Laboratories need to join removable glassware, or a probe in a plain tube, to a fixed metal vacuum line. The glass side is changed often, by hand, beside other fragile glass. The metal side is made up by a fitter and should then stay put, yet be undone now and then for cleaning. The product is a straight tube union that does both on one axis.

It carries gases and solvent vapours, some mildly corrosive, from full vacuum up to atmospheric pressure. It is washed in water and ethanol and steam-sterilised with its ends slackened. It often hangs on its tubes, so length and mass matter.

About 3,000 are wanted a year. The maker is a small turning shop that works in batches. It cannot case-harden stainless steel, and there is no budget for special moulds or dies.

| Need | Target or limit |
|---|---|
| Tubes, both ends | 3/8 in: 9.525 ±0.127 mm outside |
| Metal tube | annealed, ASTM A269, at most 90 HRB, wall 0.89 to 1.65 mm |
| Length before tightening | at most 55 mm |
| Room around the axis | 28 mm diameter |
| Mass | at most 90 g |
| Clear flow path | at least 6 mm diameter |
| Tube held inside each end, tightened | at least 13 mm |
| Helium leak under vacuum | at most 1 × 10⁻⁸ std cm³/s |
| Temperature in use | -20 to 180 °C |
| Steam cleaning | 121 °C |
| Removable end | seals by fingers at 1 N m or less |
| Fixed end | holds a 1 kN pull; inch hand spanners, at most 35 N m; 5 remakes |
| Works cost | at most 25 euros |

# The design

**What the two tubes ask for**

1. Pressure is a small load. Full vacuum draws a 9.525 mm tube inward with 0.1 N/mm² × 71 mm² = 7 N, so a plain shoulder can take it. The hard cases are the 1 kN pull on the metal tube, the spanner torque, and a helium seal on glass that fingers can close.

2. The ends need different joints. Rubber rings at both ends would share the finger-tight nut, but 1 N m on a thread of about 16 mm gives only 1,000 / (0.2 × 15.9) = 315 N of thrust. On a ring of 55 mm² that is 5.7 MPa. Over a band of tube about 3 mm wide, even with friction of 1, it holds some 500 N and not 1 kN. The fixed end therefore grips with metal, and the removable end seals with rubber.

3. One body carries both ports. Two single fittings screwed together would add a threaded socket about 10 mm long, with a second hexagon around it. That makes about 57 mm and 98 g, over both limits. The single body gives 47.5 mm and 72 g.

4. Each tube enters a 9.7 mm socket and stops on a shoulder around a 7.1 mm passage. It reaches 16.8 mm in from the nut's face before tightening, and still more than 15 mm afterwards. With the socket at its lower limit, 9.67 mm, the largest tube still passes.

**Sealing on glass by hand**

5. A bolted gland needs a tool. Two M3 thumbscrews with 12 mm heads beside the tube take 9.5 + 2 × 12 = 33.5 mm, too wide. A knurled nut on the axis needs no tool and 20.6 mm.

6. The ring is a standard AS568-012, 9.25 × 1.78 mm. Its hole is smaller than the smallest tube, 9.398 mm. The next size up, about 10.8 mm, would hang loose. FKM suits the heat, washing in water and ethanol, and most of the vapours, though not ketones such as acetone. Will the buyer's line carry those? If so, the ring must be of an FFKM grade that still seals at -20 °C. Nitrile and EPDM fall short of 180 °C, and silicone lets far more helium through.

7. The ring sits in a 12.7 mm counterbore. Its own 12.81 mm outside diameter makes it a light press fit, and the sleeve keeps it there when the tube is drawn out. A 20 degree taper below turns axial push into inward squeeze.

8. A nut pressing straight on the ring would twist it. A loose sleeve goes between: the nut slips on the sleeve, and the sleeve only slides.

9. The ring must not be pressed solid. Half a turn moves the sleeve 0.64 mm, and the ring's 86 mm³ then fills 59% of its 146 mm³ room. After 407 degrees the sleeve's nose stops on the taper at 85% fill, with its flange still 0.56 mm clear of the body.

**Gripping steel with spanners**

10. A single ferrule would have to seal and bite with the same edge. If soft it bites poorly; if hard it scores its seat at each remake. Two ferrules split the work: the front one seals on cone and tube, and a hard back one grips.

11. The body's cone stands at 15 degrees to the axis and leaves 1.8 mm of seat ahead of the front ferrule's nose at finger-tight. A 20 degree cone between the same diameters would leave 1.3 mm. The longer seat is kept for remakes.

12. The joint is closed by 1 1/4 turns, which is 1.59 mm of travel. I estimate 25 N m, or 25 / (0.175 × 0.0143) = 10 kN of thrust.

13. That thrust settles the bar. On the cone, with friction of 0.12, it spreads the body with up to 10 / tan 22° = 25 kN, a hoop pull of 25 / 2π = 4 kN. Over the socket's whole wall, about 10 mm² under the thread, this averages 400 MPa, and it is higher at the thin mouth. Annealed 316 yields near 205 MPa and would swell. Cold-drawn 316 yields at 515 MPa; I estimate a lasting growth of 0.01 mm at the mouth, to be tested.

14. The back ferrule must be far harder than the tube. Case-hardened 316 is out of the shop's reach, so it is 17-4PH, turned and then aged to 42 HRC. It lies behind the seal, away from the sample.

**Threads set by the wall that is left**

15. Both threads have 20 turns an inch, a pitch of 1.27 mm. A 9/16 in thread has a root of about 12.7 mm, which leaves no wall around the ring's counterbore; 5/8 in leaves 0.8 mm. At the other end a 1/2 in root, 11.1 mm, is smaller than the 11.6 mm cone mouth, so 9/16 in is the smallest that works.

16. The body takes a 13/16 in spanner and the compression nut an 11/16 in one. The compression nut has 5 micrometres of silver on its thread and drive face, since stainless on stainless galls under 10 kN. The front ferrule is to have the same silver all over, which isn't in the model yet. Left bare, and rough or dry, it could raise the thrust to an estimated 16 kN and the torque to about 40 N m, over the limit; with the 25 kN spread reckoned above, that is a friction of 0.32 on the cone. At 0.17, which the 25 N m already allows for the nut's silver, the thrust is 25 × tan(15° + 9.6°) = 11.4 kN and the torque 11.4 × 0.175 × 14.3 = 29 N m.

**Making 3,000 a year from bar**

17. Moulded metal blanks would still need their threads and seats turned. A tool at an assumed 15,000 euros would also add 5 euros to each union in the first year. Every steel piece is turned from stock bar instead.

- Body: hexagon bar, turned from both ends. Each port's thread, seat and socket are cut in one chucking so that they share an axis. Necks behind the threads let the tool run out.
- Knurled nut: round bar, knurled while solid, then bored, threaded, parted and faced. The knurl stands above the skirt so that the tool clears it.
- Sleeve: nose, flange and bore in one chucking, rear face in a second; tumbled.
- Compression nut: hexagon bar, bored and threaded, then the collar; tumbled, and silvered with the outside masked.
- Ferrules: nose and bore in one chucking, rear in a second. They are not tumbled, which would nick the sealing cone and blunt the gripping edge. The front ferrule is silvered on a rack, not in a barrel, for the same reason.
- All steel pieces are passivated, before any silver goes on.
- Bought: the O-ring.

**Putting it together**

1. Degrease and dry all pieces.
2. Push the O-ring down the counterbore to the taper, then put in the sleeve, nose first.
3. Run the knurled nut on until it touches the sleeve.
4. Set the front ferrule in the cone, nose first, then the back ferrule the same way.
5. Run the compression nut on without closing the ferrules.
6. Pass a plug gauge into each port, leak-test samples and bag.

The user makes the metal joint first, so that spanner loads never reach the glass.

**Check against the brief**

| Target | Verdict |
|---|---|
| Tubes | met for entry by diameter, with only 0.02 mm to spare: 9.67 mm smallest socket, 9.652 mm largest tube, which must be straight and free of burrs; swaging across the wall range to be tested |
| Length, 55 mm | met, 47.5 mm |
| Room, 28 mm | met, 23.8 mm over the body's corners |
| Mass, 90 g | met, 72 g |
| Flow path, 6 mm | met through the body, 7.1 mm; a tube with a 1.65 mm wall has only 6.2 mm itself, and may neck to about 5.9 mm in the swage, which misses the target. Does the buyer accept that, or can the line keep to 1.24 mm wall, which leaves about 9.5 - 2.5 - 0.3 = 6.7 mm? The 0.3 mm neck is a guess, to be gauged on swaged samples |
| Tube held, 13 mm | met, 15.3 mm with either nut fully tightened |
| Helium leak | open: joints to be tested, but by handbook permeability the FKM ring itself passes a few 10⁻⁷ std cm³/s once soaked in 1 bar of helium, over the limit. Does the buyer test with a brief spray? A long soak would need another seal |
| -20 to 180 °C | within the design range of -31 to 204 °C; sealing at both ends to be tested |
| Steam at 121 °C | to be tested, on the rubber above all |
| Fingers, 1 N m | to be tested; estimate 0.5 N m |
| 1 kN pull | to be tested |
| 35 N m | to be tested; estimate 25 N m, and 29 N m if the front ferrule's silver rubs at 0.17 |
| 5 remakes | to be tested |
| 25 euros | not costed; stock bar, a standard ring and no moulds serve it, while silvering the front ferrule adds cost |

Weak spots I accept:

- Nothing stops the compression nut at the right place; the user counts turns.
- With the 15 degree cone, ferrules of other makes must not be mixed in.
- Only friction holds the glass tube against a pull.

Two weak spots I do not accept untested. On heavy-wall tube the front ferrule's rear may swell to the nut's 13.0 mm bore, and the nut may drag. First samples on heavy tube are to be sectioned, pulled and remade; if the two touch, the nut's bore must be relieved there. The other is the silver on the front ferrule. Before release it must be shown to stand the sample's vapours, which it touches, and the measured torque must stay within 35 N m with the roughest ferrules the drawing allows, on 1.65 mm wall tube of 90 HRB.

design.py (build123d, millimetres) builds the pieces and their assembly, and ends with product, the parts list, where each made piece names the folder of its shop programs. Its other words: bodies: what moves as one, the first standing still; joints: a tree, each at 0 in the pose drawn; holds_by: the pair that keeps a setting, or hand, or load; stops: copies that meet at the end of a range; followers: pushed along until they touch; order: each copy with the way it comes from, and how far; show: about six seconds of the product at work; stands: false if it is held, hung or bolted down; pushed: stays until it is moved on; bends: pressed aside as the other moves; yearly: how many are made in a year; spec: the ratings, loads, sizes and flows of such a product; tolerances: datums, sizes and fits that matter, by piece.

FILE: design.py
"""Straight union for 3/8 in tube: a finger-tight O-ring vacuum port and a twin-ferrule compression port."""
from math import cos, radians, sin, tan

from build123d import *


# Both ports
TUBE_BORE = 9.7  # takes 3/8 in tube to ASTM A269, 9.525 +-0.127
INSERTION = 16.8  # from a nut's outer face to the tube stop
PASSAGE = 7.1
PITCH = 1.27  # 20 threads an inch
FUNNEL_D, FUNNEL_L = 10.4, 0.6  # leads the tube into the knurled nut and the back ferrule
ENTRY_CHAMFER = 0.5  # leads it into the sleeve, and into the compression nut
HEX_BEVEL = 25  # degrees from the face
EDGE = 0.2
BREAK = 0.1

# Body: the origin is the middle of the hexagon, the vacuum end points to +z
BODY_AF, HEX_W, HEX_FACE_D = 20.64, 8, 20.4  # 13/16 in spanner
NECK_R = 0.5
VAC_THREAD, VAC_MINOR = 15.875, 14.6  # 5/8-20 UN, ASME B1.1
VAC_NECK_D = 14
VAC_END, VAC_NECK_L = 17, 4
GLAND_D, GLAND_DEPTH, SEAT_ANGLE = 12.7, 4.2, 20  # O-ring counterbore and taper
LEAD_IN_D, LEAD_IN_L = 13.2, 0.6
COMP_THREAD, COMP_MINOR = 14.288, 13  # 9/16-20 UN, ASME B1.1
COMP_NECK_D, COMP_NECK_L = 12.5, 2.7
COMP_END = 15.6
CONE_D, CONE_ANGLE = 11.6, 15  # the front ferrule's seat; 1.8 of it lies ahead of the nose at finger-tight

# Knurled nut: the origin is its mouth
KNURLED_L, KNURLED_WALL, SKIRT_D, SKIRT_L = 15.7, 2.5, 19, 7.4
KNURL_D, KNURL_TEETH, KNURL_DEPTH, KNURL_CHAMFER = 20.64, 70, 0.3, 0.5
KNURLED_THREAD_L = 11.9  # with its run-out, which lies beyond the reach of the body's thread

# O-ring and sleeve: the sleeve's origin is its nose
RING_ID, RING_CORD = 9.25, 1.78  # AS568-012
SLEEVE_L, SLEEVE_D = 7, GLAND_D - 0.1
FLANGE_T, FLANGE_D = 2, VAC_MINOR - 0.2  # passes the nut's thread crests

# Compression nut: the origin is its mouth
NUT_AF, NUT_L, NUT_HEX_L = 17.46, 14.2, 11.2  # 11/16 in spanner
COLLAR_D, COLLAR_CHAMFER = 17.1, 0.5
NUT_THREAD_L = 9.6  # with its run-out; the plain bore behind keeps the loose ferrules in line
NUT_WALL, DRIVE_ANGLE = 2, 15

# Ferrules: the origin of each is its nose
FRONT_L, FRONT_D = 5.5, 12  # its rear swells to 12.6 in the swage and stays free in the nut
FRONT_NOSE_D, NOSE_R, FRONT_ANGLE = 10.7, 0.15, 10  # the flank beds on the seat as the nose closes
CAM_D, CAM_ANGLE = 10.9, 35  # the front ferrule's rear mouth
BACK_L, BACK_D = 3, COMP_MINOR - 0.15  # the flange centres it in the nut
BACK_NOSE_D, BACK_ANGLE = 10.3, 30  # more slender than the mouth, which so presses on its tip
BACK_WAIST_D, BACK_WAIST_END = 10.6, 1.5  # the thin waist hinges inward and grips the tube


def taper(large, small, angle):
    """Length of a cone between two diameters, at an angle to its axis."""
    return (large - small) / 2 / tan(radians(angle))


def bevel_length(across_flats, face_d):
    """How far the turned bevel cuts a hexagon's corners back."""
    return taper(across_flats / cos(radians(30)), face_d, 90 - HEX_BEVEL)


SEAT_L = taper(GLAND_D, TUBE_BORE, SEAT_ANGLE)
CONE_L = taper(CONE_D, TUBE_BORE, CONE_ANGLE)
KNURLED_DEPTH = KNURLED_L - KNURLED_WALL
KNURL_START = SKIRT_L + taper(KNURL_D, SKIRT_D, 45)
NUT_DEPTH = NUT_L - NUT_WALL
DRIVE_L = taper(COMP_MINOR, TUBE_BORE, 90 - DRIVE_ANGLE)
FRONT_CONE_L = taper(FRONT_D, FRONT_NOSE_D, FRONT_ANGLE)
NOSE_FACE_D = FRONT_NOSE_D - 2 * NOSE_R * tan(radians(45 - FRONT_ANGLE / 2))
CAM_L = taper(CAM_D, TUBE_BORE, CAM_ANGLE)
BACK_NOSE_L = taper(BACK_WAIST_D, BACK_NOSE_D, BACK_ANGLE)
BACK_FLANGE_END = BACK_L - taper(BACK_D, FUNNEL_D, 90 - DRIVE_ANGLE)

# Places along the axis, each nut run on until its stack just touches
AXIS_Z = BODY_AF / 2
SEAT_AT = VAC_END - GLAND_DEPTH
RING_AT = SEAT_AT - taper(GLAND_D, RING_ID + RING_CORD, SEAT_ANGLE) + RING_CORD / 2 / sin(radians(SEAT_ANGLE))
SLEEVE_AT = RING_AT + RING_CORD / 2
KNURLED_AT = SLEEVE_AT + SLEEVE_L - KNURLED_DEPTH
VAC_STOP = round(KNURLED_AT + KNURLED_L - INSERTION, 1)
FRONT_AT = COMP_END - taper(CONE_D, NOSE_FACE_D, CONE_ANGLE) + NOSE_R / sin(radians(CONE_ANGLE)) - NOSE_R
BACK_AT = FRONT_AT + FRONT_L - taper(CAM_D, BACK_NOSE_D, CAM_ANGLE)
NUT_AT = BACK_AT + BACK_L + taper(FUNNEL_D, TUBE_BORE, 90 - DRIVE_ANGLE) - NUT_DEPTH
COMP_STOP = round(NUT_AT + NUT_L - INSERTION, 1)

# Turns of the nuts in degrees, and the travel of what they push
SEALED = 180  # on a tube, the ring is squeezed by 17% and fills 59% of its room
SLEEVE_TRAVEL = SLEEVE_AT + BREAK - SEAT_AT + taper(GLAND_D, SLEEVE_D, SEAT_ANGLE)
BOTTOMED = round(SLEEVE_TRAVEL / PITCH * 360)  # the sleeve's nose stops on the taper, at 30% squeeze and 85% fill
SWAGED = 450  # 1 1/4 turns past finger-tight: the ferrules yield onto the tube
FERRULE_TRAVEL = SWAGED / 360 * PITCH + EDGE
LOOSE = -360
NUT_FREE, KNURLED_FREE = -5 * 360, -7 * 360  # where the threads part
OFF = -12 * 360  # clear of sleeve or ferrules; once its thread parts, a nut is drawn off straight

UP = (Align.CENTER, Align.CENTER, Align.MIN)


def rim(part, d, z):
    """The circular edge of diameter d at height z."""
    return [e for e in part.edges().filter_by(GeomType.CIRCLE)
            if abs(2 * e.radius - d) < 0.01 and abs(e.arc_center.Z - z) < 0.01]


def hexagon(across_flats, face_d, length):
    """Hexagon bar standing on z = 0, its corners bevelled at both ends."""
    corner, bevel = across_flats / 2 / cos(radians(30)), bevel_length(across_flats, face_d)
    with BuildPart() as bar:
        with BuildSketch():
            RegularPolygon(corner, 6)
        extrude(amount=length)
        with BuildSketch(Plane.XZ):
            Polygon((face_d / 2, 0), (2 * corner - face_d / 2, 0), (2 * corner - face_d / 2, 2 * bevel), align=None)
            mirror(about=Plane.XZ.offset(-length / 2))
        revolve(axis=Axis.Z, mode=Mode.SUBTRACT)
    return bar.part


def threaded_end(thread, end, neck_d, neck_l):
    """One end of the body: a neck, then a thread chamfered to below its root on both sides."""
    face, run = HEX_W / 2, taper(thread, neck_d, 45)
    with BuildPart() as stub:
        with BuildSketch(Plane.XZ):
            Polygon((0, face), (neck_d / 2, face), (neck_d / 2, face + neck_l), (thread / 2, face + neck_l + run),
                    (thread / 2, end - run), (neck_d / 2, end), (0, end), align=None)
        revolve(axis=Axis.Z)
    return stub.part


def nut_cavity(thread, minor, thread_l, depth, length):
    """The room in a nut: countersink, thread, guide bore and the tube's opening."""
    with BuildPart() as room:
        Cone(thread / 2 + EDGE, thread / 2, EDGE, align=UP)
        Cylinder(thread / 2, thread_l, align=UP)
        Cylinder(minor / 2, depth, align=UP)
        Cylinder(TUBE_BORE / 2, length, align=UP)
    return room.part


def make_body():
    with BuildPart() as body:
        with Locations((0, 0, -HEX_W / 2)):
            add(hexagon(BODY_AF, HEX_FACE_D, HEX_W))
        add(threaded_end(VAC_THREAD, VAC_END, VAC_NECK_D, VAC_NECK_L))
        add(threaded_end(COMP_THREAD, COMP_END, COMP_NECK_D, COMP_NECK_L), rotation=(180, 0, 0))
        fillet(rim(body, VAC_NECK_D, HEX_W / 2) + rim(body, COMP_NECK_D, -HEX_W / 2), NECK_R)
        # Vacuum port: tube socket, taper and counterbore
        with Locations((0, 0, VAC_END)):
            CounterBoreHole(PASSAGE / 2, TUBE_BORE / 2, VAC_END - VAC_STOP)
        with Locations((0, 0, SEAT_AT - SEAT_L)):
            Cone(TUBE_BORE / 2, GLAND_D / 2, SEAT_L, align=UP, mode=Mode.SUBTRACT)
        with Locations((0, 0, SEAT_AT)):
            Cylinder(GLAND_D / 2, GLAND_DEPTH, align=UP, mode=Mode.SUBTRACT)
        with Locations((0, 0, VAC_END - LEAD_IN_L)):
            Cone(GLAND_D / 2, LEAD_IN_D / 2, LEAD_IN_L, align=UP, mode=Mode.SUBTRACT)
        # Compression port: tube socket and cone
        with Locations((0, 0, -COMP_END)):
            Cylinder(TUBE_BORE / 2, COMP_END - COMP_STOP, align=UP, mode=Mode.SUBTRACT)
            Cone(CONE_D / 2, TUBE_BORE / 2, CONE_L, align=UP, mode=Mode.SUBTRACT)
    return body.part


def make_knurled_nut():
    with BuildPart() as nut:
        with BuildSketch(Plane.XZ):
            Polygon((0, 0), (SKIRT_D / 2, 0), (SKIRT_D / 2, SKIRT_L), (KNURL_D / 2, KNURL_START),
                    (KNURL_D / 2, KNURLED_L), (0, KNURLED_L), align=None)
        revolve(axis=Axis.Z)
        add(nut_cavity(VAC_THREAD, VAC_MINOR, KNURLED_THREAD_L, KNURLED_DEPTH, KNURLED_L), mode=Mode.SUBTRACT)
        chamfer(rim(nut, KNURL_D, KNURLED_L), KNURL_CHAMFER)
        chamfer(rim(nut, SKIRT_D, 0), EDGE)
        with Locations((0, 0, KNURLED_L - FUNNEL_L)):
            Cone(TUBE_BORE / 2, FUNNEL_D / 2, FUNNEL_L, align=UP, mode=Mode.SUBTRACT)
        # Straight knurl: 90 degree grooves
        with BuildSketch(Plane.XY.offset(SKIRT_L)):
            with PolarLocations(KNURL_D / 2, KNURL_TEETH):
                RegularPolygon(KNURL_DEPTH, 4)
        extrude(amount=KNURLED_L - SKIRT_L, mode=Mode.SUBTRACT)
    return nut.part


def make_sleeve():
    with BuildPart() as sleeve:
        Cylinder(SLEEVE_D / 2, SLEEVE_L, align=UP)
        with Locations((0, 0, SLEEVE_L - FLANGE_T)):
            Cylinder(FLANGE_D / 2, FLANGE_T, align=UP)
        Hole(TUBE_BORE / 2)
        fillet(rim(sleeve, SLEEVE_D, SLEEVE_L - FLANGE_T), EDGE)
        chamfer(rim(sleeve, SLEEVE_D, 0) + rim(sleeve, TUBE_BORE, 0), BREAK)
        chamfer(rim(sleeve, FLANGE_D, SLEEVE_L), 2 * EDGE)
        chamfer(rim(sleeve, TUBE_BORE, SLEEVE_L), ENTRY_CHAMFER)
    return sleeve.part


def make_o_ring():
    with BuildPart() as ring:
        Torus((RING_ID + RING_CORD) / 2, RING_CORD / 2)
    return ring.part


def make_compression_nut():
    with BuildPart() as nut:
        add(hexagon(NUT_AF, COLLAR_D, NUT_HEX_L))
        with Locations((0, 0, NUT_HEX_L)):
            Cylinder(COLLAR_D / 2, NUT_L - NUT_HEX_L, align=UP)
        add(nut_cavity(COMP_THREAD, COMP_MINOR, NUT_THREAD_L, NUT_DEPTH - DRIVE_L, NUT_L), mode=Mode.SUBTRACT)
        with Locations((0, 0, NUT_DEPTH - DRIVE_L)):
            Cone(COMP_MINOR / 2, TUBE_BORE / 2, DRIVE_L, align=UP, mode=Mode.SUBTRACT)
        chamfer(rim(nut, COLLAR_D, NUT_L), COLLAR_CHAMFER)
        chamfer(rim(nut, TUBE_BORE, NUT_L), ENTRY_CHAMFER)
    return nut.part


def make_front_ferrule():
    with BuildPart() as ferrule:
        Cone(FRONT_NOSE_D / 2, FRONT_D / 2, FRONT_CONE_L, align=UP)
        with Locations((0, 0, FRONT_CONE_L)):
            Cylinder(FRONT_D / 2, FRONT_L - FRONT_CONE_L, align=UP)
        with Locations((0, 0, FRONT_L)):
            CounterSinkHole(TUBE_BORE / 2, CAM_D / 2, counter_sink_angle=2 * CAM_ANGLE)
        fillet(rim(ferrule, FRONT_NOSE_D, 0), NOSE_R)
        chamfer(rim(ferrule, FRONT_D, FRONT_L), BREAK)
    return ferrule.part


def make_back_ferrule():
    with BuildPart() as ferrule:
        with BuildSketch(Plane.XZ):
            Polygon((TUBE_BORE / 2, 0), (BACK_NOSE_D / 2, 0), (BACK_WAIST_D / 2, BACK_NOSE_L),
                    (BACK_WAIST_D / 2, BACK_WAIST_END), (BACK_D / 2, BACK_WAIST_END), (BACK_D / 2, BACK_FLANGE_END),
                    (FUNNEL_D / 2, BACK_L), (TUBE_BORE / 2, BACK_L - FUNNEL_L), align=None)
        revolve(axis=Axis.Z)
        fillet(rim(ferrule, BACK_WAIST_D, BACK_WAIST_END), EDGE)
        chamfer(rim(ferrule, BACK_D, BACK_WAIST_END), BREAK)
    return ferrule.part


def on_axis(x):
    return [x, 0, AXIS_Z]


if __name__ == "__main__":
    RIGHT, LEFT = (0, 90, 90), (0, -90, 90)
    assembly = Compound(children=[
        Location(on_axis(0), RIGHT) * make_body(),  # Body-1
        Location(on_axis(RING_AT), RIGHT) * make_o_ring(),  # O-ring-1
        Location(on_axis(SLEEVE_AT), RIGHT) * make_sleeve(),  # Sleeve-1
        Location(on_axis(KNURLED_AT), RIGHT) * make_knurled_nut(),  # Knurled nut-1
        Location(on_axis(-FRONT_AT), LEFT) * make_front_ferrule(),  # Front ferrule-1
        Location(on_axis(-BACK_AT), LEFT) * make_back_ferrule(),  # Back ferrule-1
        Location(on_axis(-NUT_AT), LEFT) * make_compression_nut(),  # Compression nut-1
    ])

# The bar yields at 515 MPa or more; annealed bar would swell under the 10 kN of the swage
STEEL = {"material": "stainless steel 316", "temper": "cold drawn, ASTM A479 level 2"}
HARD_STEEL = {"material": "stainless steel 17-4PH", "temper": "ASTM A564, aged to H925 after turning"}


def made(folder, *threads, steel=STEEL):
    return {"folder": folder, **steel, "finish": "stainless steel",
            "threads": [{"male": male, "d": d, "pitch": PITCH, "from": [0, 0, a], "to": [0, 0, b]}
                        for male, d, a, b in threads]}


def nut_joint(name, body, x, inward, tight, holds_by):
    return {"name": name, "type": "screw", "on": "body", "moves": body, "at": on_axis(x), "axis": [inward, 0, 0],
            "pitch": PITCH, "range": [OFF, tight], "comes_out": True, "holds_by": holds_by}


def slide_joint(body, x, inward, travel):
    return {"name": body, "type": "slide", "on": "body", "moves": body, "at": on_axis(x), "axis": [inward, 0, 0],
            "range": [-GLAND_DEPTH, travel], "comes_out": True}


def fit(d, z, size, **more):
    """Limits of a diameter, which is drawn and cut at the middle of its band."""
    return {"at": [d / 2, 0, z], "size": size, **more}


def seat(large, small, z, ra):
    """Limits of a cone at its middle: diameter, angle in degrees, truth to the bore and roughness."""
    return fit((large + small) / 2, z, [-0.02, 0.02], angle=[-0.5, 0.5], position=0.03, ra=ra)


KNURL_GRIP = {"joint": "seal", "grip": "Knurled nut-1", "hold": "Body-1", "source": "estimated",
              "at": [KNURLED_AT + (KNURL_START + KNURLED_L) / 2, 0, AXIS_Z + KNURL_D / 2]}
HEX_GRIP = {"joint": "swage", "grip": "Compression nut-1", "hold": "Body-1", "source": "estimated",
            "at": [-NUT_AT - NUT_HEX_L / 2, 0, AXIS_Z + NUT_AF / 2]}
GLASS_TUBE = {"mate": "9.525 mm glass tube or rod", "hold": "Body-1", "at": on_axis(RING_AT), "by": ["O-ring-1"],
              "source": "worked"}
ON_RING = [["Sleeve-1", "O-ring-1"], ["Knurled nut-1", "Body-1"]]
ON_FERRULES = [["Front ferrule-1", "Body-1"], ["Back ferrule-1", "Front ferrule-1"], "yielding metal"]

product = {
    "name": "Vacuum-to-compression tube union, 3/8 in",
    "yearly": 3000,
    "pieces": {
        "Body": made("body", (True, VAC_THREAD, VAC_END, HEX_W / 2 + VAC_NECK_L),
                     (True, COMP_THREAD, -COMP_END, -HEX_W / 2 - COMP_NECK_L)),
        "Knurled nut": made("knurled_nut", (False, VAC_THREAD, 0, KNURLED_THREAD_L)),
        "Sleeve": made("sleeve"),
        # Silvered on its thread and drive face; the outside stays bare
        "Compression nut": made("compression_nut", (False, COMP_THREAD, 0, NUT_THREAD_L)),
        "Front ferrule": made("front_ferrule"),
        "Back ferrule": made("back_ferrule", steel=HARD_STEEL),
        "O-ring": {"bought": f"ORING {RING_ID}x{RING_CORD}", "material": "rubber FKM", "finish": "black rubber"}},
    "bodies": {"body": ["Body-1", "O-ring-1"], "knurled nut": ["Knurled nut-1"], "sleeve": ["Sleeve-1"],
               "compression nut": ["Compression nut-1"], "back ferrule": ["Back ferrule-1"],
               "front ferrule": ["Front ferrule-1"]},
    # Each nut is held by friction in its self-locking thread, under the push of the O-ring or the ferrules
    "joints": [
        nut_joint("seal", "knurled nut", KNURLED_AT, -1, BOTTOMED, ["Knurled nut-1", "Body-1"]),
        slide_joint("sleeve", SLEEVE_AT, -1, SLEEVE_TRAVEL),
        nut_joint("swage", "compression nut", -NUT_AT, 1, SWAGED, ["Compression nut-1", "Body-1"]),
        slide_joint("back ferrule", -BACK_AT, 1, FERRULE_TRAVEL),
        slide_joint("front ferrule", -FRONT_AT, 1, FERRULE_TRAVEL) | {"holds_by": ["Front ferrule-1", "Body-1"]}],
    "stops": [{"joint": "seal", "at": BOTTOMED, "between": ["Sleeve-1", "Body-1"]}],
    "followers": [
        {"joint": "sleeve", "between": ["Sleeve-1", "Knurled nut-1"], "pushed": True},
        {"joint": "back ferrule", "between": ["Back ferrule-1", "Compression nut-1"], "pushed": True},
        {"joint": "front ferrule", "between": ["Front ferrule-1", "Back ferrule-1"], "pushed": True}],
    "bends": [["O-ring-1", "Sleeve-1"]],
    "stands": False,  # it is held to be tightened, and then hangs on its tubes
    "tolerances": {
        "Body": {"general": "ISO 2768-fH", "features": [
            fit(TUBE_BORE, VAC_STOP + 1, "JS10"), fit(TUBE_BORE, -COMP_STOP - 1, "JS10"),
            fit(GLAND_D, SEAT_AT + 1, "JS9", ra=0.8), seat(GLAND_D, TUBE_BORE, SEAT_AT - SEAT_L / 2, 0.8),
            seat(CONE_D, TUBE_BORE, CONE_L / 2 - COMP_END, 0.4)]},
        "Sleeve": {"general": "ISO 2768-fH", "features": [
            fit(TUBE_BORE, SLEEVE_L / 2, "JS10"), fit(SLEEVE_D, SLEEVE_L / 2, "js9"),
            fit(FLANGE_D, SLEEVE_L - FLANGE_T / 2, "js10")]},
        "Front ferrule": {"general": "ISO 2768-fH", "features": [
            fit(TUBE_BORE, FRONT_L / 2, "JS9", ra=0.4), seat(FRONT_D, FRONT_NOSE_D, FRONT_CONE_L / 2, 0.4),
            seat(CAM_D, TUBE_BORE, FRONT_L - CAM_L / 2, 0.8)]},
        "Back ferrule": {"general": "ISO 2768-fH", "features": [
            fit(TUBE_BORE, BACK_L / 2, "JS10"), fit(BACK_WAIST_D, BACK_WAIST_END / 2, "js10"),
            fit(BACK_D, (BACK_WAIST_END + BACK_FLANGE_END) / 2, "js10")]},
        "Knurled nut": {"general": "ISO 2768-mK", "features": [
            fit(TUBE_BORE, KNURLED_DEPTH + 1, "JS10"), fit(VAC_MINOR, KNURLED_DEPTH - 1, "JS10")]},
        "Compression nut": {"general": "ISO 2768-mK", "features": [
            fit(TUBE_BORE, NUT_DEPTH + 1, "JS10"), fit(COMP_MINOR, NUT_DEPTH - 1, "JS10")]}},
    "order": [
        {"put": ["Body-1"]},
        {"put": ["O-ring-1"], "from": [1, 0, 0], "travel": 10},
        {"put": ["Sleeve-1"], "from": [1, 0, 0], "travel": 10},
        {"put": ["Knurled nut-1"], "from": [1, 0, 0], "travel": 20},
        {"put": ["Front ferrule-1"], "from": [-1, 0, 0], "travel": 10},
        {"put": ["Back ferrule-1"], "from": [-1, 0, 0], "travel": 10},
        {"put": ["Compression nut-1"], "from": [-1, 0, 0], "travel": 20}],
    "show": [
        {"move": {"swage": OFF, "seal": OFF}, "seconds": 2},
        {"move": {"swage": 0, "seal": LOOSE}, "seconds": 2},
        {"move": {"swage": SWAGED}, "seconds": 1.2},
        {"move": {"seal": SEALED}, "seconds": 1.2}],
    "spec": {
        "size": [47.5, 23.8, 20.6], "grams": 72, "bar": 1, "range_c": [-31, 204], "celsius": [-31, 204],
        "mates": [["Body-1", "3/8 in tube socket"]],
        "wetted": ["Body-1", "O-ring-1", "Front ferrule-1"], "meets": ["water", "ethanol", "autoclave"],
        "flows": [{"of": "vacuum", "bar": 1, "in": on_axis(-COMP_STOP - 1), "out": on_axis(VAC_STOP + 1),
                   "bore": PASSAGE}],
        # Under vacuum the 1 bar presses from outside
        "loads": [{"in": "Body-1", "bar": 1}, {"joint": "seal", "newton_metres": 1},
                  {"joint": "swage", "newton_metres": 25}],
        "acts": [
            {"act": "insert the metal tube to its stop", "mate": "9.525 mm steel tube", "hold": "Body-1",
             "at": on_axis(-FRONT_AT), "by": ["Front ferrule-1", "Back ferrule-1"], "source": "estimated",
             "curve": [[0, 0], [3, 0.5], [INSERTION, 1]]},
            {"act": "run the compression nut on", **HEX_GRIP, "from": NUT_FREE, "to": 0,
             "by": [["Compression nut-1", "Body-1"]], "curve": [[NUT_FREE, 5], [0, 5]]},
            {"act": "swage the ferrules with a spanner", **HEX_GRIP, "from": 0, "to": SWAGED,
             "by": ON_FERRULES, "curve": [[0, 150], [90, 2000], [180, 10000], [360, 18000], [SWAGED, 25000]]},
            {"act": "loosen the knurled nut", **KNURL_GRIP, "from": 0, "to": LOOSE,
             "by": [["Knurled nut-1", "Body-1"]], "curve": [[0, 5], [LOOSE, 5]]},
            {"act": "insert the glass tube through the O-ring", **GLASS_TUBE,
             "curve": [[0, 0], [9.8, 0], [10.4, 8], [11.5, 6], [INSERTION, 6]]},
            {"act": "fitting nut tighten", **KNURL_GRIP, "from": LOOSE, "to": SEALED, "by": ON_RING,
             "curve": [[LOOSE, 5], [0, 5], [90, 170], [SEALED, 500]]},
            {"act": "fitting nut release", **KNURL_GRIP, "from": SEALED, "to": LOOSE, "by": ON_RING,
             "curve": [[SEALED, 350], [90, 120], [0, 5], [LOOSE, 5]]},
            {"act": "pull the glass tube out", **GLASS_TUBE, "curve": [[0, 8], [1, 6], [6.4, 6], [7, 0], [INSERTION, 0]]},
            {"act": "unscrew the knurled nut for cleaning", **KNURL_GRIP, "from": LOOSE, "to": KNURLED_FREE,
             "by": [["Knurled nut-1", "Body-1"]], "curve": [[LOOSE, 5], [KNURLED_FREE, 5]]},
            {"act": "undo the swaged joint with a spanner", **HEX_GRIP, "from": SWAGED, "to": NUT_FREE,
             "by": ON_FERRULES, "curve": [[SWAGED, 18000], [SWAGED - 45, 5], [NUT_FREE, 5]]},
            {"act": "remake the swaged joint with a spanner", **HEX_GRIP, "from": NUT_FREE, "to": SWAGED,
             "by": ON_FERRULES, "curve": [[NUT_FREE, 5], [SWAGED - 45, 5], [SWAGED, 25000]]}]},
}
